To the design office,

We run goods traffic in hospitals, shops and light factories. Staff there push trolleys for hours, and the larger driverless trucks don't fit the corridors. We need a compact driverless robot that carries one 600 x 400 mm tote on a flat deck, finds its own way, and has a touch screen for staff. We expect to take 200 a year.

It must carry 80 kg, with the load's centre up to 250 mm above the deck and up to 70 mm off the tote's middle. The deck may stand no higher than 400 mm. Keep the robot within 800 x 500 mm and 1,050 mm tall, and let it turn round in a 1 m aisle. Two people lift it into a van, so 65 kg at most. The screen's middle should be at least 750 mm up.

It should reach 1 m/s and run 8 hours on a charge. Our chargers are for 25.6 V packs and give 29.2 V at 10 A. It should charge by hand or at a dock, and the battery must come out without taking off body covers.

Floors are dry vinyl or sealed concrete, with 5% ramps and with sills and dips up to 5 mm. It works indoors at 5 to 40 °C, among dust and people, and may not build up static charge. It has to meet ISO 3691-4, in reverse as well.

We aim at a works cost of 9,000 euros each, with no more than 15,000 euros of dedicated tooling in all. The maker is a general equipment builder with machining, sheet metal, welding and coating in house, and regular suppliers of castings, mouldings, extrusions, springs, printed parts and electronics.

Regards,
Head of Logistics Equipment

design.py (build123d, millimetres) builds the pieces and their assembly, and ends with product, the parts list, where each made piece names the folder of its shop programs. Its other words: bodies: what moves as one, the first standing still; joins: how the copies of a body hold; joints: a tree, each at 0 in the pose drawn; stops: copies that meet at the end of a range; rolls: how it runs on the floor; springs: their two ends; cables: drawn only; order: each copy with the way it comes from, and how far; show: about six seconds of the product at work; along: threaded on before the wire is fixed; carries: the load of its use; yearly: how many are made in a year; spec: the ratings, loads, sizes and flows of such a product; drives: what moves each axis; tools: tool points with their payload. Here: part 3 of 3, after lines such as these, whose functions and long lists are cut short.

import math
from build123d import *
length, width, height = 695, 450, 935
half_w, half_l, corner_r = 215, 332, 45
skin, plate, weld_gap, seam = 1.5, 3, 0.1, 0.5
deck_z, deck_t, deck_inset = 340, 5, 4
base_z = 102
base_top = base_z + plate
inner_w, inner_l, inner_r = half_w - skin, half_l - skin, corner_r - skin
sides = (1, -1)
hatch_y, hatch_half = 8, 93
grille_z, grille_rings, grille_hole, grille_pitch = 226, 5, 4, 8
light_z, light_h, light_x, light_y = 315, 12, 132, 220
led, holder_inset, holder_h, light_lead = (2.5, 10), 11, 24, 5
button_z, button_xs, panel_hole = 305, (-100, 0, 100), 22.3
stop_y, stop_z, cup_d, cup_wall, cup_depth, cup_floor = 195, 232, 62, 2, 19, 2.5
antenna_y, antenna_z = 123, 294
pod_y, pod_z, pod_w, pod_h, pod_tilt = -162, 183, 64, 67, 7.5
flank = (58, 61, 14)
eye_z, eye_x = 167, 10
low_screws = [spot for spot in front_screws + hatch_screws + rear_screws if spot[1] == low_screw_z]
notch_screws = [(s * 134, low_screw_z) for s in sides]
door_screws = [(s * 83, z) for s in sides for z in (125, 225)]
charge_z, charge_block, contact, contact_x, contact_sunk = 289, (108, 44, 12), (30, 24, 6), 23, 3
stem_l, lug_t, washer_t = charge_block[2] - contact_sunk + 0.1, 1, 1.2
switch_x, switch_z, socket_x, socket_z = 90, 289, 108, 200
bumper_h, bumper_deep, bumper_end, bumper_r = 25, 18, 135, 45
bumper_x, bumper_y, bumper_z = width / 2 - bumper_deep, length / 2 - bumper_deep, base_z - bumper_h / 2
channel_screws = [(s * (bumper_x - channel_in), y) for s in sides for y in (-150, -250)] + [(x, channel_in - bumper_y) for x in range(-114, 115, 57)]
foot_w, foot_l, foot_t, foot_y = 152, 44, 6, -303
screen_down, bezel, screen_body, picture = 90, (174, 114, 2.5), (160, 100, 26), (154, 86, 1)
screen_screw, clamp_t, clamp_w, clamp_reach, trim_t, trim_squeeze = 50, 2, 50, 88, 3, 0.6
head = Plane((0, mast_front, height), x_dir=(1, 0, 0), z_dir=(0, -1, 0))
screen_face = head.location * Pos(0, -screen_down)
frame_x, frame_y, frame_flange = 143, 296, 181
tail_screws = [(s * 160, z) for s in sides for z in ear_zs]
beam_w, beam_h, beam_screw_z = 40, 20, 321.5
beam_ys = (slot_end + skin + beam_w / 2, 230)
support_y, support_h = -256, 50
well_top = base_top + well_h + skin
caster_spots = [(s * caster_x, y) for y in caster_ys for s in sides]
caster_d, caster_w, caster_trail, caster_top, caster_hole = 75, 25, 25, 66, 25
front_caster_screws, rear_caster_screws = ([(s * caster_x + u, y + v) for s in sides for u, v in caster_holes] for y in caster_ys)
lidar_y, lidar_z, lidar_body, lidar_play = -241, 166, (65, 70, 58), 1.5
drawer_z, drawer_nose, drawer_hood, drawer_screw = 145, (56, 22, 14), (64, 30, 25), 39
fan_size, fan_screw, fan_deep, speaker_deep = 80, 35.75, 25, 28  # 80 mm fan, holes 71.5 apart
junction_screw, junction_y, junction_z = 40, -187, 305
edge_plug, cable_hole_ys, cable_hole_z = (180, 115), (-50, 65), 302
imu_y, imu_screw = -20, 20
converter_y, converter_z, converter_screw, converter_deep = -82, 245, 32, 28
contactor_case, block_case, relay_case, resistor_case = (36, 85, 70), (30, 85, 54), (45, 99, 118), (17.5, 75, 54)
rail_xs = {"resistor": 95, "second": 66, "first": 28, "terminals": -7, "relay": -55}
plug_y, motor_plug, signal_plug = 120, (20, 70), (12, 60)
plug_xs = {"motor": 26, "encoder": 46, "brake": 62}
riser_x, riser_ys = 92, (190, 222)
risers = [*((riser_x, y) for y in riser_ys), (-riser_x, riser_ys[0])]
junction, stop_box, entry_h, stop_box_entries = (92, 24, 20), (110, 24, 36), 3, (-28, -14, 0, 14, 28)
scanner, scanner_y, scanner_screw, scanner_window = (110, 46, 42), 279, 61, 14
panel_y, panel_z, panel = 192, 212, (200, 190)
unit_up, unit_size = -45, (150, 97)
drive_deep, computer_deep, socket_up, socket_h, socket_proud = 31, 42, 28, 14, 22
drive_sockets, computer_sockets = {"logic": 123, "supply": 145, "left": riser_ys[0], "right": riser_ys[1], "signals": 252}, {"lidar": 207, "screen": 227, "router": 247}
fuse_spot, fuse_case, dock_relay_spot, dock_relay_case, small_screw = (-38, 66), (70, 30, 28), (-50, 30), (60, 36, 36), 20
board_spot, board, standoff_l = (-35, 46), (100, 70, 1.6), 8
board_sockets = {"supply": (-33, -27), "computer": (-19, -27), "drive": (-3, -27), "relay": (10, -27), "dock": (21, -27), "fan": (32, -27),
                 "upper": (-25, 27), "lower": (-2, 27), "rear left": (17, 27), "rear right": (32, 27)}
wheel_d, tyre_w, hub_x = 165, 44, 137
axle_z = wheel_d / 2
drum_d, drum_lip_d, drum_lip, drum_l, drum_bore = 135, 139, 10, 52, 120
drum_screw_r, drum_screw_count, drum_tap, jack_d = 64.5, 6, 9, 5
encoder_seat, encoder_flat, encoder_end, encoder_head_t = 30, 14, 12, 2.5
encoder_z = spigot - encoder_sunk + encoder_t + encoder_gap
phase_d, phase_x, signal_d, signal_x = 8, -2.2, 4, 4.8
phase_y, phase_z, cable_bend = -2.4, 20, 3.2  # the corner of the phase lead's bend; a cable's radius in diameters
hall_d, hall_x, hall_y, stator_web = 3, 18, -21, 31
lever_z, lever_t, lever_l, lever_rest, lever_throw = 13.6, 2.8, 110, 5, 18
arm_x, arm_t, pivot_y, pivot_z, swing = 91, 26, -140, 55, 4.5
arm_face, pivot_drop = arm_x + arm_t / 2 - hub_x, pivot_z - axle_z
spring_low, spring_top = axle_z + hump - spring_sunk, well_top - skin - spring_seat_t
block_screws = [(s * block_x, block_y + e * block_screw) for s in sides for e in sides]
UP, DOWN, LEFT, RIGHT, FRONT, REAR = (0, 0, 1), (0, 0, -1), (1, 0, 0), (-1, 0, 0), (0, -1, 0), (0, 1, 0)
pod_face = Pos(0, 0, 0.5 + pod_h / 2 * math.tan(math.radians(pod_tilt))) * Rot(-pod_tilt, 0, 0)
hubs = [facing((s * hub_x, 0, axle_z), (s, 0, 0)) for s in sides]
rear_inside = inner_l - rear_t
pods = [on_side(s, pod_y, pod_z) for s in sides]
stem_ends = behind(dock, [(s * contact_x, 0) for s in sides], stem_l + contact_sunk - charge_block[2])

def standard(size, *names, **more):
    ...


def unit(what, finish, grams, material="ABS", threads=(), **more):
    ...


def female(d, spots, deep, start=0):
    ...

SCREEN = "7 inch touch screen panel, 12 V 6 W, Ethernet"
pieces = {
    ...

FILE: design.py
    "Screen": unit(SCREEN, "#111114 plastic", 480, threads=female(4, [(s * screen_screw, 0) for s in sides], 8, -screen_body[2])),
    "Screen glass": unit(SCREEN, "#454a52 plastic", 35, "glass"),
    **standard("BEARING 6005", "Inboard bearing inner", "Inboard bearing outer"),
    **standard("BEARING 6002", "Outboard bearing inner", "Outboard bearing outer"),
    **standard("CLINCH M6", "Base nut", "Top nut"),
    **standard("CLINCH M5", "Channel nut"),
    **standard("CLINCH M4", "Bracket nut", "Flange nut", "Lidar nut", "Junction nut", "Plate nut", "Vent nut", "Converter nut", "Rim nut", "Tail nut", "Rail nut", "Panel nut"),
    **standard("CLINCH M3", "Lid nut"),
    **standard("STANDOFF M3x8", "Standoff"),
    **standard("INSERT M4x6", "Pod insert"),
    **standard("ISO2338 6x14", "Dowel"),
    **standard("ISO4026 M6x10", "Shaft screw"),
    **standard("ISO4035 M10x0.75", "Edge plug nut"),
    **standard("ISO4035 M6x0.75", "Antenna nut"),
    **standard("ISO4762 M3x8", "Lidar screw", "Flank screw"),
    **standard("ISO4762 M3x16", "Inertial sensor screw"),
    **standard("ISO4762 M4x12", "Drum screw"),
    **standard("ISO4762 M4x25", "Junction screw"),
    **standard("ISO4762 M4x35", "Brake screw", "Converter screw", "Vent screw"),
    **standard("ISO4762 M4x40", "Stop box screw"),
    **standard("ISO4762 M5x12", "Contact screw"),
    **standard("ISO4762 M5x30", "Clamp screw"),
    **standard("ISO4762 M6x10", "Front caster screw"),
    **standard("ISO4762 M6x12", "Caster screw"),
    **standard("ISO4762 M6x16", "Block screw"),
    **standard("ISO7380 M3x6", "Board screw", "Lid screw"),
    **standard("ISO7380 M4x6", "Rail screw", "Holder screw", "Filler screw", "Scanner screw"),
    **standard("ISO7380 M4x8", "Unit screw", "Router screw", "Relay screw", "Screen screw", "Battery plug screw", "Tail screw"),
    **standard("ISO7380 M4x8", "Cover screw", "Pod screw", "Door screw", "Notch screw", finish="#55585c steel"),
    **standard("ISO7380 M4x10", "Plate screw", "Bracket screw", "Charge block screw"),
    **standard("ISO7380 M5x10", "Channel screw"),
    **standard("ISO7380 M6x16", "Carrier screw"),
    **standard("ISO7380 M6x20", "Foot screw", finish="zinc steel"),
    **standard("ISO10642 M4x12", "Rim screw", finish="zinc steel"),
    **standard("ISO10642 M6x16", "Deck screw", finish="zinc steel"),
}


def some(name, count, lot=0):
    """The names of a piece's copies, in lots of count."""
    return [f"{name}-{lot * count + k + 1}" for k in range(count)]


def put(names, way=None, travel=None, **more):
    return {"put": [names] if isinstance(names, str) else names, **({"from": list(way), "travel": travel} if way else {}), **more}


def group(name, *steps):
    return {"group": name, "steps": list(steps)}


def caster(k):
    return [f"Caster {part}-{k + 1}" for part in ("plate", "fork", "wheel")]


bodies, joints, joins, stops_at, springs, drives, bench_steps, axle_steps = {"frame": ["Base-1"]}, [], [], [], [], [], [], []

for k, (s, side) in enumerate(zip(sides, ("left", "right"))):
    def own(*names):
        return [f"{name}-{k + 1}" for name in names]

    out, inward = (s, 0, 0), (-s, 0, 0)
    wheel, arm, lever = f"{side} wheel", f"{side} arm", f"{side} brake release"
    bushes, buffers = some("Bush", 2, k), some("Buffer", 2, k)
    bodies[arm] = own("Swing arm", "Axle", "Axle gland", "Lead sleeve", "Axle clamp", "Key", "Stator", "Circlip", "Encoder head", "Inboard bearing inner", "Outboard bearing inner",
                      "Brake", "Caster carrier", "Caster plate") + bushes + buffers \
        + some("Clamp screw", 4, k) + some("Brake screw", 3, k) + some("Carrier screw", 3, k) + some("Front caster screw", 4, k)
    bodies[wheel] = own("Drum", "End cap", "Rotor", "Tyre", "Wheel cover", "Shaft seal", "Encoder ring", "Inboard bearing outer", "Outboard bearing outer", "Brake disc") \
        + some("Drum screw", drum_screw_count, k)
    bodies[lever] = own("Brake lever")
    # A level floor holds each arm in mid-travel; it rocks only where the floor is uneven, or with the robot lifted
    joints += [
        {"name": arm, "type": "hinge", "on": "frame", "moves": arm, "at": [s * arm_x, pivot_y, pivot_z], "axis": LEFT, "range": [-swing, swing]},
        {"name": wheel, "type": "hinge", "on": arm, "moves": wheel, "at": [s * (hub_x + drum_lip + tyre_w / 2), 0, axle_z], "axis": LEFT},
        {"name": lever, "type": "hinge", "on": arm, "moves": lever, "at": [s * (hub_x + arm_face + lever_z + lever_t / 2), 0, axle_z], "axis": LEFT,
         "range": [-lever_throw, 0], "holds_by": own("Brake lever", "Brake")},
    ]
    stops_at += [{"joint": arm, "at": angle, "between": [name, "Base-1"]} for angle, name in zip((-swing, swing), buffers)]
    springs.append({"copy": f"Arm spring-{k + 1}", "from": ["frame", [s * arm_x, 0, spring_top]], "to": [arm, [s * arm_x, 0, spring_low]]})
    # Direct drive: 834 degrees a second is 1.2 m/s on the tyre, and 2 x 6.5 N m pull with 158 N. The 8 N m brakes hold with 194 N, against 70 N on a slope
    # of 3 degrees. With 80 kg the tyres carry 515 N, so they brake without skidding down to a friction of 0.38, and stop it from 1.2 m/s in 0.5 m.
    drives.append({"joint": wheel, "by": own("Stator", "Rotor"), "rated": 6.5, "peak": 18, "speed": 834, "brake": True})
    joins += [[*own(a, b), how] for a, b, how in (
        ("Rotor", "Drum", "glue"), ("Tyre", "Drum", "press"), ("Outboard bearing outer", "Drum", "press"), ("End cap", "Drum", "press"),
        ("Inboard bearing outer", "Wheel cover", "press"), ("Shaft seal", "Wheel cover", "press"), ("Encoder ring", "Wheel cover", "glue"),
        ("Encoder head", "Axle", "glue"), ("Key", "Axle", "press"), ("Axle gland", "Axle", "press"), ("Circlip", "Axle", "snap"), ("Dowel", "Pivot block", "press"))]
    joins += [[name, *own("Swing arm"), "press"] for name in bushes] + [[*own("Pivot clip"), "Pivot shaft-1", "snap"]]
    bench_steps += [
        group(f"{side} drum", put(own("Drum")), put(own("Outboard bearing inner", "Outboard bearing outer"), inward, 70), put(own("Rotor"), inward, 60), put(own("Tyre"), out, 60)),
        group(f"{side} cover", put(own("Wheel cover")), put(own("Shaft seal"), out, 30), put(own("Inboard bearing inner", "Inboard bearing outer"), out, 30),
              put(own("Encoder ring"), out, 20)),
        group(wheel, put(own("Axle")), put(own("Encoder head"), inward, 90), put(own("Key"), DOWN, 40), put(own("Stator"), out, 60), put(own("Circlip"), out, 30),
              put(own("Lead sleeve"), in_place="threaded"), put(own("Axle gland"), inward, 20), put(f"@{side} cover", inward, 80), put(f"@{side} drum", out, 80),
              put(some("Drum screw", drum_screw_count, k), inward, 80), put(own("End cap"), out, 20)),
        group(arm, put(own("Swing arm")), put(bushes[0], LEFT, 20), put(bushes[1], RIGHT, 20), put(buffers, UP, 70),
              put(own("Brake", "Brake disc", "Brake lever"), out, 30), put(some("Brake screw", 3, k), inward, 50),
              put(own("Caster carrier"), UP, 40), put(some("Carrier screw", 3, k), UP, 40), put(caster(k), DOWN, 110), put(some("Front caster screw", 4, k), DOWN, 120)),
        group(f"{side} block", put(own("Pivot block")), put(own("Dowel"), UP, 20)),
    ]
    axle_steps += [put(f"@{side} block", out, 130), put(f"@{arm}", out, 130), put(own("Thrust washer"), out, 90), put(own("Pivot clip"), out, 90),
                   put(f"@{wheel}", out, 110), put(own("Axle clamp"), DOWN, 90), put(some("Clamp screw", 4, k), DOWN, 100), put(own("Arm spring"), UP, 20)]

for k, ((x, y), carrier) in enumerate(zip(caster_spots, ("left arm", "right arm", "frame", "frame"))):
    swivel, roller = f"caster {k + 1} swivel", f"caster {k + 1} wheel"
    bodies[swivel], bodies[roller] = some("Caster fork", 1, k), some("Caster wheel", 1, k)
    joints += [{"name": swivel, "type": "hinge", "on": carrier, "moves": swivel, "at": [x, y, base_z - 10], "axis": UP},
               {"name": roller, "type": "hinge", "on": swivel, "moves": roller, "at": [x, y + caster_trail, caster_d / 2], "axis": LEFT}]

frames, frame_grommets = ["Left frame-1", "Right frame-1"], [["Grommet-2", "Grommet-3"], ["Grommet-4", "Grommet-5"]]
wells, hoods, guides = (some(name, 2) for name in ("Wheel housing", "Caster hood", "Battery guide"))
ties = ["Pivot web-1", "Mast support-1", *some("Cross beam", 2)]
# MIG stitch welds on the chassis, plug welds at its tabs, sealed round housings and hoods; TIG, ground flush, on covers and mast.
# Screws of wheels, brakes, suspension, casters, bumpers and mast foot are set with medium thread-locking compound.
joins += [[name, "Base-1", "weld"] for name in [*wells, *hoods, *guides, "Cross web-1", "Pivot web-1"]] + [["Cross web-1", well, "weld"] for well in wells]
joins += [[seat, well, "weld"] for seat, well in zip(some("Spring seat", 2), wells)]
joins += [[frame, other, "weld"] for k, frame in enumerate(frames) for other in ["Base-1", wells[k], hoods[k], *ties, *some("Cover bracket", 2, k)]]
joins += [[f"{a}-1", f"{b}-1", "weld"] for a, b in (("Slot floor", "Front cover"), ("Front band", "Front cover"), ("Slot ceiling", "Front band"),
                                                   ("Slot ceiling", "Slot floor"), ("Front rim", "Front band"))]
joins += [[name, "Rear cover-1", "weld"] for name in ["Rear rim-1", *some("Stop cup", 2)]] + [["Stop cup-3", "Rear panel-1", "weld"]]
joins += [[f"{name}-1", "Mast band-1", "weld"] for name in ("Mast face", "Mast back", "Mast foot")] + [[f"{name}-1", "Mast foot-1", "weld"] for name in ("Mast face", "Mast back")]
upper_nuts, lower_nuts = some("Base nut", len(rear_caster_screws)) + some("Channel nut", 2 * len(channel_screws)), some("Lidar nut", 4) + some("Junction nut", 2, 1)
outer_nuts = [some("Plate nut", 4) + some("Converter nut", 2), some("Plate nut", 4, 1)]
panel_nuts = some("Panel nut", len(door_screws + notch_screws))
joins += [[name, "Base-1", "press"] for name in upper_nuts + lower_nuts + some("Flange nut", 2 * len(low_screws)) + some("Base grommet", len(risers))]
joins += [[nut, sheet, "press"] for nut, sheet in zip(some("Bracket nut", 4) + some("Rail nut", 2), some("Cover bracket", 4) + wells)]
joins += [[name, flange, "press"] for k, flange in enumerate(("Front rim-1", "Rear rim-1")) for name in some("Rim nut", 4, k)]
joins += [[name, frame, "press"] for k, frame in enumerate(frames) for name in some("Top nut", 2, k) + some("Vent nut", 4, k) + some("Tail nut", 2, k) + outer_nuts[k] + frame_grommets[k]]
joins += [[name, "Mast support-1", "press"] for name in [*some("Top nut", 4, 1), *some("Junction nut", 2), "Grommet-1"]] + [[name, "Rear panel-1", "press"] for name in panel_nuts]
joins += [[name, "Control plate-1", "press"] for name in some("Standoff", 4)] + [[name, "Mast back-1", "press"] for name in some("Lid nut", 4)]
joins += [["Pod insert-1", "Left pod-1", "press"], ["Pod insert-2", "Right pod-1", "press"], ["Foot grommet-1", "Mast foot-1", "press"], ["Battery pad-1", "Battery door-1", "glue"]]
joins += [[name, "Screen clamp-1", "clamp"] for name in some("Clamp trim", 2)]
joins += [[name, channel, how] for kind, how in (("Bumper", "snap"), ("Bumper flange", "weld")) for name, channel in zip(some(kind, 2), some("Bumper channel", 2))]
joins += [[lens, cover, "glue"] for k, cover in enumerate(("Front band-1", "Rear cover-1")) for lens in some("Lens", 2, k)]
joins += [[holder, flange, "weld"] for k, flange in enumerate(("Front rim-1", "Rear rim-1")) for holder in some("Light holder", 2, k)]
joins += [[strip, holder, "glue"] for strip, holder in zip(some("LED strip", 4), some("Light holder", 4))]
joins += [[name, "Front band-1", "glue"] for name in some("Legend plate", 3)] + [[name, "Front cover-1", "glue"] for name in ("Low sensor-1", "Left pod-1", "Right pod-1")]
rail_units, drive_plugs = ["Terminal block-1", "Contactor-1", "Contactor-2", "Precharge resistor-1", "Safety relay-1"], some("Motor plug", 2) + some("Signal plug", 2) + some("Brake plug", 2)
joins += [[name, "Rail-1", "snap"] for name in rail_units] + [[name, "Plug holder-1", "snap"] for name in drive_plugs] + [["Screen glass-1", "Screen-1", "glue"]]

to_face, to_back = tuple(head.z_dir), tuple(-head.z_dir)


def both(name, count, travel, way=1, first=0):
    """Puts a piece's left and right copies, from outside or (way = -1) from inside."""
    return [put(some(name, count, first + k), (s * way, 0, 0), travel) for k, s in enumerate(sides)]


def lights(k, end):
    """The strips are stuck on through the windows; then the lenses go up behind these from below."""
    return [put(some("LED strip", 2, k)[i], (s, end, 0), 40) for i, s in enumerate(sides)] \
        + [put(some("Lens", 2, k)[i], path=[[0, 0, -20], [-s * 20, -end * 20, 0], [0, -end * 260, 0]]) for i, s in enumerate(sides)]


def pod_steps(k, name):
    normal = (pods[k] * pod_face).z_axis.direction
    return group(name.lower(), put(f"{name}-1"), put(some("Pod insert", 1, k), (sides[k], 0, 0), 20), put(some("Flank sensor", 1, k), tuple(normal), 30),
                 put(some("Flank screw", 2, k), tuple(-normal), 20))


order = [
    *[group(frame[:-2].lower(), put(frame), put(outer_nuts[k], (s, 0, 0), 50), put(some("Vent nut", 4, k), (-s, 0, 0), 10), put(some("Tail nut", 2, k), path=[[0, -10, 0], [s * 40, 0, 0]]))
      for k, (s, frame) in enumerate(zip(sides, frames))],
    *[group(f"bracket {k + 1}", put(some("Cover bracket", 1, k)), put(some("Bracket nut", 1, k), (-sides[k // 2], 0, 0), 80)) for k in range(4)],
    *[group(f"housing {k + 1}", put(wells[k]), put(some("Rail nut", 1, k), DOWN, 80), put(some("Spring seat", 1, k), DOWN, 80)) for k in range(2)],
    group("mast support", put("Mast support-1"), put(some("Junction nut", 2), FRONT, 80)),
    group("cage", put("@left frame"), put(["Pivot web-1", *some("Cross beam", 2)], RIGHT, 50), put("@mast support", RIGHT, 50), put("@right frame", RIGHT, 50)),
    put("Base-1"), put(upper_nuts, UP, 50), put(lower_nuts, DOWN, 10), *both("Flange nut", len(low_screws), 30, -1),
    put("@housing 1", UP, 50), put("@housing 2", UP, 90), put(hoods, UP, 90), put("Cross web-1", UP, 90), put(guides, UP, 90), put("@cage", UP, 90),
    *[put(f"@bracket {k + 1}", (sides[k // 2], 0, 0), 80) for k in range(4)],
    # The welded chassis is drilled for deck and mast in one jig, which locates on the nuts in the base's flanges; then these nuts are pressed in
    *[put(some("Top nut", 2, k), path=[[0, 0, -10], [s * 70, 0, 0]]) for k, s in enumerate(sides)], put(some("Top nut", 4, 1), path=[[0, 0, -10], [0, -60, 0]]),
    put("Grommet-1", UP, 20), put(frame_grommets[0], LEFT, 80), put(frame_grommets[1], RIGHT, 80), put(some("Base grommet", len(risers)), UP, 60),
    put(some("Edge plug", 2), DOWN, 30), put(some("Edge plug nut", 2), UP, 60),
    *[put(caster(k), DOWN, 110) for k in (2, 3)], put(some("Caster screw", len(rear_caster_screws)), DOWN, 120),
    # A wheel is changed on the jacked robot: side cover off, its two plugs apart, the clamp off from below, and out sideways
    *bench_steps, group("drive", put("Pivot shaft-1"), *axle_steps),
    # The drive stands on its wheels, and the chassis is pressed down on its springs until the blocks seat
    put("@drive", DOWN, 200), put(some("Block screw", len(block_screws)), UP, 250), put(some("Shaft screw", 2), DOWN, 50),
    put("Plug holder-1", DOWN, 110), put(some("Holder screw", 4), DOWN, 110), put(drive_plugs, DOWN, 100), put("Rear scanner-1", DOWN, 110), put(some("Scanner screw", 2), DOWN, 110),
    put("Inertial sensor-1", UP, 240), put(some("Inertial sensor screw", 2), UP, 240),
    put(["Battery plug-1", *some("Battery pin", 2)], path=[[0, -30, 0], [0, 0, 220]]), put(some("Battery plug screw", 2), FRONT, 60),
    put("Converter-1", path=[[-60, 0, 0], [0, 45, 0], [0, 0, 140]]), put(some("Converter screw", 2), RIGHT, 60),
    put("Rail-1", UP, 170), put(some("Rail screw", 2), UP, 170), *[put(name, UP, 170) for name in rail_units],
    put("Speaker-1", LEFT, 90), put("Fan-1", RIGHT, 90), put("Fan duct-1", RIGHT, 70), *both("Vent screw", 4, 90), put("Filter mat-1", RIGHT, 30),
    put("Slot filler-1", path=[[0, -3, 0], [0, 0, 130]]), put(some("Filler screw", 2), FRONT, 60),
    put("Junction box-1", path=[[0, 20, 0], [0, 0, 60]]), put(some("Junction screw", 2), REAR, 50),
    put("Junction box-2", path=[[0, 0, 40], [0, -200, 0]]), put(some("Junction screw", 2, 1), UP, 230),
    put("Stop terminal box-1", REAR, 100), put(some("Stop box screw", 2), REAR, 100),
    group("lidar", put("Lidar bracket-1"), put("Lidar-1", UP, 20), put(some("Lidar screw", 4), DOWN, 80)),
    put("@lidar", path=[[0, 0, 4], [0, -150, 0]]), put(some("Bracket screw", 4), UP, 60),
    group("power plate", put("Power plate-1"), put(["Servo drive-1", "Fuse holder-1", "Dock relay-1"], RIGHT, 30), put(some("Unit screw", 4) + some("Relay screw", 4), LEFT, 20)),
    group("control plate", put("Control plate-1"), put(some("Standoff", 4), RIGHT, 20), put("IO board-1", LEFT, 20), put(some("Board screw", 4), LEFT, 20),
          put(["Computer-1", "Router-1"], LEFT, 30), put(some("Unit screw", 4, 1) + some("Router screw", 2), RIGHT, 20)),
    put("@power plate", path=[[-12, 0, 0], [0, 250, 0]]), put(some("Plate screw", 4), RIGHT, 80),
    put("@control plate", path=[[12, 0, 0], [0, 250, 0]]), put(some("Plate screw", 4, 1), LEFT, 80),
    group("dock", put("Charge block-1"), put(some("Contact", 2), REAR, 20), *[put(some(name, 2), FRONT, 30) for name in ("Contact washer", "Lug", "Spring washer", "Contact screw")]),
    group("rear panel", put("Rear panel-1"), put("Stop cup-3", FRONT, 50), put(panel_nuts, FRONT, 50), put("@dock", FRONT, 60), put(some("Charge block screw", 4), REAR, 30),
          put("Main switch-1", FRONT, 60), put("Rear nut-1", REAR, 30), put(["Release button-1", "Charge socket-1"], REAR, 40), put(["Rear nut-2", "Rear nut-3"], FRONT, 60)),
    put("@rear panel", REAR, 70), put(some("Tail screw", len(tail_screws)), REAR, 40),
    pod_steps(0, "Left pod"), pod_steps(1, "Right pod"),
    *[group(flange[:-2].lower(), put(flange), put(some("Light holder", 2, k), DOWN, 30)) for k, flange in enumerate(("Front rim-1", "Rear rim-1"))],
    # Each welded cover is drilled for its rim nuts in a jig that locates on the holes in its flanks
    group("front cover", put("Front cover-1"), put("Slot floor-1", REAR, 260), put("Front band-1", UP, 20), put("Slot ceiling-1", UP, 80), put("@front rim", UP, 20),
          put(some("Rim nut", 4), path=[[0, 0, -10], [0, 260, 0]]), *lights(0, -1),
          put(["Start button-1", "Reset button-1", "Halt button-1"], FRONT, 40), put(some("Button nut", 3), REAR, 260), put(some("Legend plate", 3), FRONT, 10),
          put("Low sensor-1", REAR, 260), put("@left pod", path=[[-30, 0, 0], [0, 0, -150]]), put("@right pod", path=[[30, 0, 0], [0, 0, -150]]), *both("Pod screw", 1, 30)),
    group("rear cover", put("Rear cover-1"), put(some("Stop cup", 2), FRONT, 140), put("@rear rim", UP, 20), put(some("Rim nut", 4, 1), path=[[0, 0, -10], [0, -260, 0]]), *lights(1, 1),
          *both("Emergency stop", 1, 70), *both("Stop nut", 1, 60, -1), *both("Antenna", 1, 30), *both("Antenna nut", 1, 30, -1)),
    put("@front cover", FRONT, 270), put("@rear cover", REAR, 260), put(some("Notch screw", 2), REAR, 30), *both("Side cover", 1, 40),
    *both("Cover screw", 2, 30), *both("Cover screw", 2, 30, first=2), *both("Cover screw", 4, 30, first=2),
    # Each bumper comes off whole, by its screws and its plug, when the cover behind it is to be drawn off
    *[group(f"bumper {k + 1}", put(some("Bumper channel", 1, k)), put(some("Bumper flange", 1, k), UP, 20), put(some("Bumper", 1, k), way, 230))
      for k, way in enumerate((FRONT, REAR))],
    put("@bumper 1", FRONT, 230), put("@bumper 2", REAR, 230), put(some("Channel screw", 2 * len(channel_screws)), DOWN, 110),
    put("Deck-1", UP, 20), put(some("Deck screw", 4) + some("Rim screw", 8), UP, 30),
    group("screen clamp", put("Screen clamp-1"), put(some("Clamp trim", 2), to_face, 10)),
    group("mast", put("Mast band-1"), put("Mast back-1", FRONT, 200), put("Mast face-1", FRONT, 150), put("Mast foot-1", DOWN, 20), put("Foot grommet-1", DOWN, 20),
          put(some("Lid nut", 4), to_face, 80),
          put(["Screen-1", "Screen glass-1"], to_face, 40), put("@screen clamp", to_back, 60), put(some("Screen screw", 2), to_back, 40),
          put("Mast lid-1", to_back, 20), put(some("Lid screw", 4), to_back, 20)),
    put("@mast", UP, 20), put(some("Foot screw", 4), UP, 60),
    # The pack slides in last, level and by its handle, and plugs itself in. With it out all is dead, and the fuse is reached through its door
    group("door", put("Battery door-1"), put("Battery pad-1", FRONT, 20)),
    put("Battery-1", REAR, 270), put("@door", REAR, 30), put(some("Door screw", len(door_screws)), REAR, 30),
]


def cable(d, colour, *corners):
    """A cable through corners on the frame, or (body, corner), bent at a little over three diameters."""
    stations = [(c[0], Vector(c[1])) if len(tuple(c)) == 2 else ("frame", Vector(c)) for c in corners]
    ways = [(b[1] - a[1]).normalized() for a, b in zip(stations, stations[1:])]
    through = [(*stations[0], ways[0])]
    for (body, corner), u, v in zip(stations[1:], ways, ways[1:]):
        reach = cable_bend * d * math.tan(math.radians(u.get_angle(v)) / 2)
        through += [(body, corner - u * reach, u), (body, corner + v * reach, v)]
    through.append((*stations[-1], ways[-1]))
    return {"d": d, "finish": f"{colour} rubber", "through": [[body, [round(c, 2) for c in point], [round(c, 3) for c in way]] for body, point, way in through]}


board_x, unit_front, unit_top = standoff_l + board[2] - frame_x, panel_y - unit_size[0] / 2, panel_z + unit_up + unit_size[1] / 2
socket_low, socket_top = (panel_z + unit_up + socket_up + e * socket_h / 2 for e in (-1, 1))
contactor_top, terminal_top, relay_end = well_top + contactor_case[2], well_top + block_case[2], relay_case[1] / 2
switch_front, converter_face = rear_inside - cup_depth + skin - cup_floor - 30, frame_x - converter_deep
resistor_top, scanner_front = well_top + resistor_case[2], scanner_y - scanner[1] / 2
fuse_front, fuse_rear = (panel_y - fuse_spot[0] + e * fuse_case[0] / 2 for e in (-1, 1))
dock_relay_face, dock_relay_front = frame_x - plate - dock_relay_case[2], panel_y - dock_relay_spot[0] - dock_relay_case[0] / 2
rear_box_y, upper_box_y, lidar_back = beam_ys[1] + (beam_w + stop_box[2]) / 2, support_y + junction[2] / 2, lidar_y + lidar_body[1] / 2
release_back, socket_back, lug_y = inner_l - 24, inner_l - 22, stem_ends[0].position.Y - washer_t - 3
light_in, light_low = holder_inset - 1.6, light_z - led[1] / 2


def from_pack(x, z):
    """The first two corners of a cable that rises from the battery's plug to z."""
    return (x, 76, drawer_z + drawer_hood[1] / 2), (x, 76, z)


def from_board(name, x):
    """The first two corners of a cable that leaves a socket of the board and turns at x."""
    y, z = panel_y + board_spot[0] + board_sockets[name][0], panel_z + board_spot[1] + board_sockets[name][1]
    return (board_x, y, z), (x, y, z)


def to_stop_box(x, z):
    return (x, rear_box_y, z), (x, rear_box_y, beam_screw_z - stop_box[1] / 2 - entry_h)


def drive_cables(s, side, riser_y):
    """Phases and encoder leave through the axle. With the brake's lead they curve freely back to their plugs, and go on from there up to the drive.
    The Hall sensors' five cores run under the axle from the stator to the encoder's head, and join its lead there before the stator is pushed home."""
    arm, hub = f"{side} arm", hubs[s < 0]

    def in_hub(y, *places):
        return [(arm, (hub * Pos(s * y, up, z)).position) for up, z in places]

    def plugged(name, d, colour, before, x, y):
        lane, half = s * plug_xs[name], (motor_plug if name == "motor" else signal_plug)[1] / 2
        return [cable(d, colour, *before, (lane, plug_y - half, axle_z)), cable(d, colour, (lane, plug_y + half, axle_z), (lane, y, axle_z), (x, y, axle_z), (x, y, socket_low))]

    brake_lead = [(arm, (s * x, 31, 58.5)) for x in (hub_x + arm_face, plug_xs["brake"])] + [(s * plug_xs["brake"], 66, axle_z)]
    phases = in_hub(phase_x, (31, phase_z), (phase_y, phase_z), (phase_y, -20), (0, -45), (0, plug_xs["motor"] - hub_x))
    encoder = in_hub(signal_x, (27, encoder_z + encoder_head_t), (20, 19), (0, 19), (0, plug_xs["encoder"] - hub_x))
    halls = in_hub(-hall_x, (hall_y, stator_web), (hall_y, phase_z)) + in_hub(hall_x, (hall_y, phase_z), (hall_y, encoder_z + encoder_head_t))
    return [*plugged("motor", phase_d, "orange", phases, riser_x, riser_y + s * 3.5),
            *plugged("encoder", signal_d, "grey", encoder, riser_x + 2.5, riser_y - s * 3.5),
            cable(hall_d, "grey", *halls),
            cable(3, "black", *brake_lead, (s * plug_xs["brake"], plug_y - signal_plug[1] / 2, axle_z))]


def to_relay(x, y, z):
    """The last corners of a cable that rises through the base's right grommet, and runs at z to the safety relay."""
    return (x, y, z), (x, 85, z), (-72, 64, z), (-72, relay_end, z)


def looped(start, y, back, port):
    """From a button or light of the front band, under the mast support and past the upper junction box, and back to it."""
    x = start[-1][0]
    return cable(3, "grey", *start, (x, y, 278), (x, back, 278), (x, back, 299), *[(port, back, 299)] * (x != port), (port, support_y + junction[2], 299))


# Supply rails
#   25.6 V, 40 A   battery plug > fuse > main switch > terminal block, on 6 mm2.
#   25.6 V, 5 A    the block's first branch fuse, ahead of the contactors > converter, on 0.5 mm2.
#   25.6 V, 3 A    its second, likewise > safety relay, lidar, rear scanner, and the servo drive's logic, which feeds the encoders, on 0.25 mm2.
#   25.6 V, 36 A   terminal block > two contactors in series > the servo drive's power stage, on 4 mm2. Each motor takes 10 A, and 28 A for seconds, on 3 x 1.5 mm2.
#                  The first contactor closes alone, and the 10 ohm resistor across the second charges the drive with 2.6 A at most; the second follows 0.3 s later.
#   25.6 V, 2 A    safe outputs of the safety relay, switched in both poles > the brakes, 0.5 A each. They have no other feed.
#   12 V, 8 A      converter > computer (which feeds screen, router, inertial sensor and speaker) and IO board (lights, fan, buttons, sensors, dock relay).
#   29.2 V, 10 A   charging socket, or dock contacts > dock relay, > the battery's charge port. The relay parts both contacts from the port. The board
#                  closes it only on the dock, and its coil runs through a pilot contact of the socket, so a plug in the socket keeps the contacts dead.
# Each motor (phases) and its encoder with the Hall sensors has a channel of the servo drive. Each of these, and each brake, has a cable and a plug of its own.
# An encoder's plug carries 5 V, 0 V, A, B and the three Hall signals on pins 1 to 7. A brake's has the 24 V coil on 1 and 3 and the lever's switch on 2 and 4;
# it is coded otherwise, so neither fits the other's socket.
# The casters drain static charge to the floor, the rear ones straight from the base through their nuts and screws.
# The safety relay has two stops; through both the computer, the drive's logic and the encoders stay on, so that place and speed are never lost:
#   - a scanner's field: the drive brakes with up to 8 N m a wheel. At rest, or after 0.1 s if it doesn't slow, the relay sets STO and closes the brakes.
#     The contactors stay closed;
#   - any other input: STO, brakes and both contactors at once, until it is reset.
# Its inputs are:
#   - two channels, each in series through both stop buttons and a pilot contact of the socket. They take 8 terminals of the stop terminal box,
#     the release key 4, and the dock relay's coil loop 3; none is common to two circuits;
#   - the mirror contacts of both contactors: with one welded it can't be reset;
#   - the microswitches of the brake levers, in the brakes' leads;
#   - the wheels' speeds, which the drive repeats to it. They pick the lidar's field, and it trips over 1.2 m/s ahead and 0.3 astern;
#   - the lidar's stop outputs. Its field reaches 1.6 m beyond the bumper at 1.2 m/s, 0.6 m up to 0.6 m/s and 0.3 m up to 0.3 m/s. Loaded, down 3 degrees and
#     with brakes at 90%, it needs 0.31 m for 0.25 s of response, 1.07 m of braking and 0.1 m of allowance: 1.48 m;
#   - the rear scanner's stop outputs. Its field reaches 0.35 m beyond the bumper, and the same sum gives 0.27 m. It is muted only while the wheels turn at under
#     0.05 m/s, as into the dock: there the edge switches after 3 mm, and the robot stands 6 mm further on, within the edge's hollow of 11;
#   - both bumpers. With one held in, a reset allows 0.05 m/s away from it, and nothing else;
#   - the reset button's own dry contact, in the relay's 24 V loop. The IO board only reads the relay's signal contact, and can't arm it;
#   - both contacts of the release key. Turned at standstill, it has the relay set STO and open the brakes. They close again when the key is let go,
#     a stop button or the main switch is opened, or the wheels pass 0.3 m/s. With the robot off or its battery flat, the levers on the brakes free them.
# The buttons and the front lights reach the board through the upper junction box, where the reset contact has two terminals of its own.
# In the lower one, bridges join supply and CAN of the flank and low sensors.
# Drive, board and sensors share one CAN bus. Every lead of a cover has slack to draw the cover off until its plug can be reached.
# The pack's 768 Wh last eight hours at 88 W: 63 W of electronics, and 50 W for drives and released brakes half of the time.
# Thin cables have several cores and carry their own return. Their ties, and the plugs at boxes and board, aren't drawn
cables = [
    cable(6, "red", *from_pack(26, 278), (122, 76, 278), (122, fuse_front, 278)),
    cable(6, "red", (130, fuse_rear, 278), (130, 293, 278), (switch_x + 20, 293, 278)),
    cable(6, "red", (85, switch_front, 288), (85, 30, 288), (-13, 30, 288), (-13, 30, terminal_top)),
    cable(6, "black", *from_pack(0, 272), (0, 30, 272), (0, 30, terminal_top)),
    cable(5, "red", (-13, -30, terminal_top), (-13, -30, 272), (28, -30, 272), (28, -30, contactor_top)),
    cable(5, "red", (28, 30, contactor_top), (28, 30, 270), (66, 30, 270), (66, 30, contactor_top)),
    cable(5, "red", (64, -30, contactor_top), (64, -30, 270), (97, -30, 270), (97, 138, 270), (97, 138, socket_top)),
    cable(5, "black", (0, -12, terminal_top), (0, -12, 262), (104, -12, 262), (104, 152, 262), (104, 152, socket_top)),
    cable(4, "black", (-4, -block_case[1] / 2, 215), (-4, -65, 215), (-4, -65, 265), (converter_face, -65, 265)),
    cable(3, "red", (-13, -block_case[1] / 2, 205), (-13, -62, 205), (-40, -62, 205), (-40, -relay_end, 205)),
    cable(3, "red", (-7, block_case[1] / 2, 220), (-7, 56, 220), (93, 56, 220), *[(93, drive_sockets["logic"], z) for z in (220, socket_top)]),
    *[cable(3, "red", (78, y, contactor_top), (78, y, 260), (98, y, 260), (98, y, resistor_top)) for y in (28, -28)],
    # The contactors' coils at the rear, their mirror contacts in front
    *[cable(3, "blue", (-40, e * relay_end, z), (-40, e * 62, z), (rail_xs[name], e * 62, z), (rail_xs[name], e * contactor_case[1] / 2, z))
      for e, name, z in ((1, "first", 200), (1, "second", 210), (-1, "first", 190), (-1, "second", 197))],
    cable(4, "red", *from_board("supply", -104), (-104, -100, 231), (-104, -100, 268), (converter_face, -100, 268)),
    cable(4, "red", (converter_face, -110, 258), (-110, -110, 258), (-110, -110, 208), (-110, unit_front, 208)),
    *drive_cables(1, "left", riser_ys[0]), *drive_cables(-1, "right", riser_ys[1]),
    # Brakes
    *[cable(3, "black", (s * plug_xs["brake"], plug_y + signal_plug[1] / 2, axle_z), (s * plug_xs["brake"], y, low), (x, y, low), *to_relay(x, y, high))
      for s, x, y, low, high in ((1, -89, 185.5, 91, 207), (-1, -94.5, 188.5, axle_z, 214))],

    # Charging
    cable(6, "black", *from_pack(-13, 250), (-13, 130, 250), (-50, 180, 250), (-50, 288, 250), (-104, 288, 250), (-104, 288, socket_z), (-104, socket_back, socket_z)),
    cable(6, "black", *from_pack(13, 250), (13, 185, 250), (118, 185, 250), (118, dock_relay_front, 250)),
    *[cable(4, colour, (s * contact_x, lug_y, charge_z - 18), (s * contact_x, lug_y, 251), (s * contact_x, y, 251), (dock_relay_face, y, 251))
      for s, colour, y in zip(sides, ("red", "black"), (266, 230))],
    cable(3, "grey", *from_board("dock", -112), (-112, 178, 258), (-14, 178, 258), (-14, 178, 280), *to_stop_box(-14, 280)),
    cable(3, "grey", (dock_relay_face, 220, 240), (88, 220, 240), (88, 220, 274), (14, 220, 274), *to_stop_box(14, 274)),
    # Stop circuit
    *[cable(4, "yellow", (s * 166, stop_y, stop_z + 10), (s * 166, stop_y, beam_screw_z), (s * 166, 303, beam_screw_z), (s * 128, 303, beam_screw_z),
            (s * 128, rear_box_y, beam_screw_z), (s * (stop_box[0] / 2 + entry_h), rear_box_y, beam_screw_z)) for s in sides],
    cable(3, "yellow", (-113, socket_back, socket_z), (-113, 296, socket_z), (-113, 296, 285), (-28, 296, 285), *to_stop_box(-28, 285)),
    cable(3, "yellow", (103, release_back, 204), (103, 294, 204), (103, 294, 261), (28, 294, 261), (28, 294, 285), *to_stop_box(28, 285)),
    cable(5, "yellow", (-68, relay_end, 288), (-68, 100, 288), (0, 140, 288), *to_stop_box(0, 288)),
    *[cable(3, "yellow", (bumper_x - 3, e * bumper_end, bumper_z), (bumper_x - 3, e * edge_plug[1], bumper_z), (edge_plug[0] + 7, e * edge_plug[1], bumper_z)) for e in sides],
    *[cable(3, "yellow", (edge_plug[0], e * edge_plug[1], base_z + 9), (edge_plug[0], e * edge_plug[1], 200), (edge_plug[0], y, 200), (edge_plug[0], y, 298),
            *jog, (-48, e * 69, 298), (-48, e * 69, 277), (-48, e * relay_end, 277)) for e, y, jog in ((1, 69, []), (-1, -50, [(100, -50, 298), (60, -69, 298)]))],
    cable(5, "yellow", (10, lidar_back, 200), (10, -120, 200), (-58, -120, 200), (-58, -120, 245), (-58, -relay_end, 245)),
    cable(4, "yellow", (-45, scanner_front, 84), (-45, 240, 84), (-90, 194, 84), *to_relay(-90, 194, 222)),
    cable(3, "yellow", *[(103, drive_sockets["logic"], z) for z in (socket_top, 230)], (103, 66, 230), (-50, 66, 230), (-50, relay_end, 230)),
    cable(4, "yellow", (97, 257, socket_top), (97, 257, 264), (-58, 257, 264), (-58, relay_end, 264)),
    cable(3, "blue", (junction[0] / 2, upper_box_y, 310), (70, upper_box_y, 310), (70, -82, 310), (-66, -82, 310), (-66, -82, 280), (-66, -relay_end, 280)),
    cable(3, "grey", *from_board("relay", -94), (-94, 64, 231), (-70, 64, 231), (-70, relay_end, 231)),
    # Data
    cable(3, "violet", *from_board("computer", -110), (-110, 138, unit_top)),
    cable(3, "violet", *from_board("drive", -102), (-102, 154, 256), (75, 154, 256), (75, 247, 256), (97, 247, 256), (97, 247, socket_top)),
    cable(5, "blue", (-10, lidar_back, 200), (-10, -160, 200), (-86, -160, 200), (-86, -30, 200), (-86, -30, 270), *[(-86, computer_sockets["lidar"], z) for z in (270, socket_top)]),
    cable(5, "blue", (screen_face * Pos(0, -screen_body[1] / 2, -17)).position, (0, foot_y + 3, 279), (0, -156, 279),
          (-86, -156, 279), *[(-86, computer_sockets["screen"], z) for z in (279, socket_top)]),
    cable(5, "blue", *[(x, computer_sockets["router"], z) for x, z in ((-86, socket_top), (-86, 245), (-116, 245))]),
    cable(3, "grey", *from_pack(-26, 198), (-118, 76, 198), (-118, unit_front, 198)),
    cable(3, "grey", (0, imu_y, base_top + 12), (0, imu_y, 150), (-60, imu_y, 150), (-60, 70, 150), (-60, 70, 190), (-104, 70, 190), (-104, unit_front, 190)),
    cable(3, "black", (frame_x - 9, hatch_y, grille_z), (112, hatch_y, grille_z), (112, hatch_y, 192), (112, -75, 192), (-126, -75, 192), (-126, unit_front, 192)),
    *[cable(3, "black", (s * (half_w - 12), antenna_y, antenna_z), (s * 178, antenna_y, antenna_z), (s * 178, 150, antenna_z), (s * 178, 200, 306), (s * 178, 302, 306), *rest)
      for s, rest in zip(sides, ([(133, 302, 306), (133, 275, 306), (-122, 275, 306), (-122, 268, 293)], [(-131, 302, 306), (-131, 302, 280), (-131, 277, 280)]))],
    # Lights, fan, buttons and sensors
    cable(3, "black", *from_board("fan", -120), (-120, 189, 258), (-120, 69, 258), (-120, 69, 298), (-160, 69, 298), (-160, 69, 245), (-160, hatch_y + fan_size / 2, 245)),
    *[cable(3, "white", *from_board(name, x), (x, y, 305), (x, 65, 305), (s * 157, 65, 305), (s * 157, 225, 305), (s * 157, 225, 272), (s * 157, 245, 250), (s * 157, 245, 170),
            (s * 180, 245, 170), (s * 180, 245, 280), *[(s * (half_w - light_in), light_y + light_lead, z) for z in (280, light_low)])
      for s, name, x, y in ((1, "rear left", -108, 174), (-1, "rear right", -118, 189))],
    cable(5, "grey", *from_board("upper", -105), (-105, -135, 285), (-105, -162, 310), (-105, upper_box_y, 310), (-junction[0] / 2, upper_box_y, 310)),
    cable(5, "grey", *from_board("lower", -95), (-95, -124, 285), (-95, -124, 150), (-30, -124, 150), (-30, junction_y, 150), (-30, junction_y, base_top + junction[2])),
    *[looped([(x, 24 - half_l, button_z), (x, -294, button_z)], -294, -184, 0.3 * x) for x in button_xs if x],
    looped([(0, 20 - half_l, button_z - 9.5), (0, 20 - half_l, 278), (10, -296, 278)], -280, -184, 10),
    *[looped([(s * (light_x + light_lead), light_in - half_l, light_low)], light_in - half_l, -172, s * 20) for s in sides],
    *[cable(3, "grey", *[(pod * pod_face * Pos(0, -15, -flank[2] - deep)).position for deep in (0, 25)], (s * 20, pod_y, 163), (s * 20, junction_y, 163),
            (s * 20, junction_y, base_top + junction[2])) for s, pod in zip(sides, pods)],
    cable(3, "grey", (12, 10 - inner_l, eye_z), (12, -300, eye_z), (62, -300, eye_z), (62, -275, 148), (62, -125, 148), (8, -125, 148),
          (8, junction_y, 148), (8, junction_y, base_top + junction[2])),
]

payload = 80
swivels = [f"caster {k + 1} swivel" for k in range(len(caster_spots))]
product = {
    "name": "Compact autonomous transport robot, 80 kg",
    "yearly": 200,
    "pieces": pieces,
    "bodies": bodies,
    "joins": joins,
    "joints": joints,
    "stops": stops_at,
    "springs": springs,
    "drives": drives,
    "rolls": {"along": FRONT, "wheels": [["left wheel", "Tyre-1"], ["right wheel", "Tyre-2"], *[[f"caster {k} wheel", f"Caster wheel-{k}"] for k in (1, 2, 3, 4)]]},
    "tools": [{"on": "Deck-1", "at": [0, 20, deck_z], "payload_kg": payload}],
    "carries": [{"on": ["Deck-1"], "newtons": round(payload * 9.81)}],
    "cables": cables,
    "order": order,
    "show": [
        {"light": True, "seconds": 0.3},
        {"move": {"roll": 900}, "seconds": 2},
        {"move": {"roll": 800, **dict.fromkeys(swivels, 180)}, "seconds": 1},
        {"move": {"roll": 0}, "seconds": 3},
    ],
    "spec": {"size": [length, width, height], "grams": 50000, "volts": 25.6, "run_hours": 8},
}
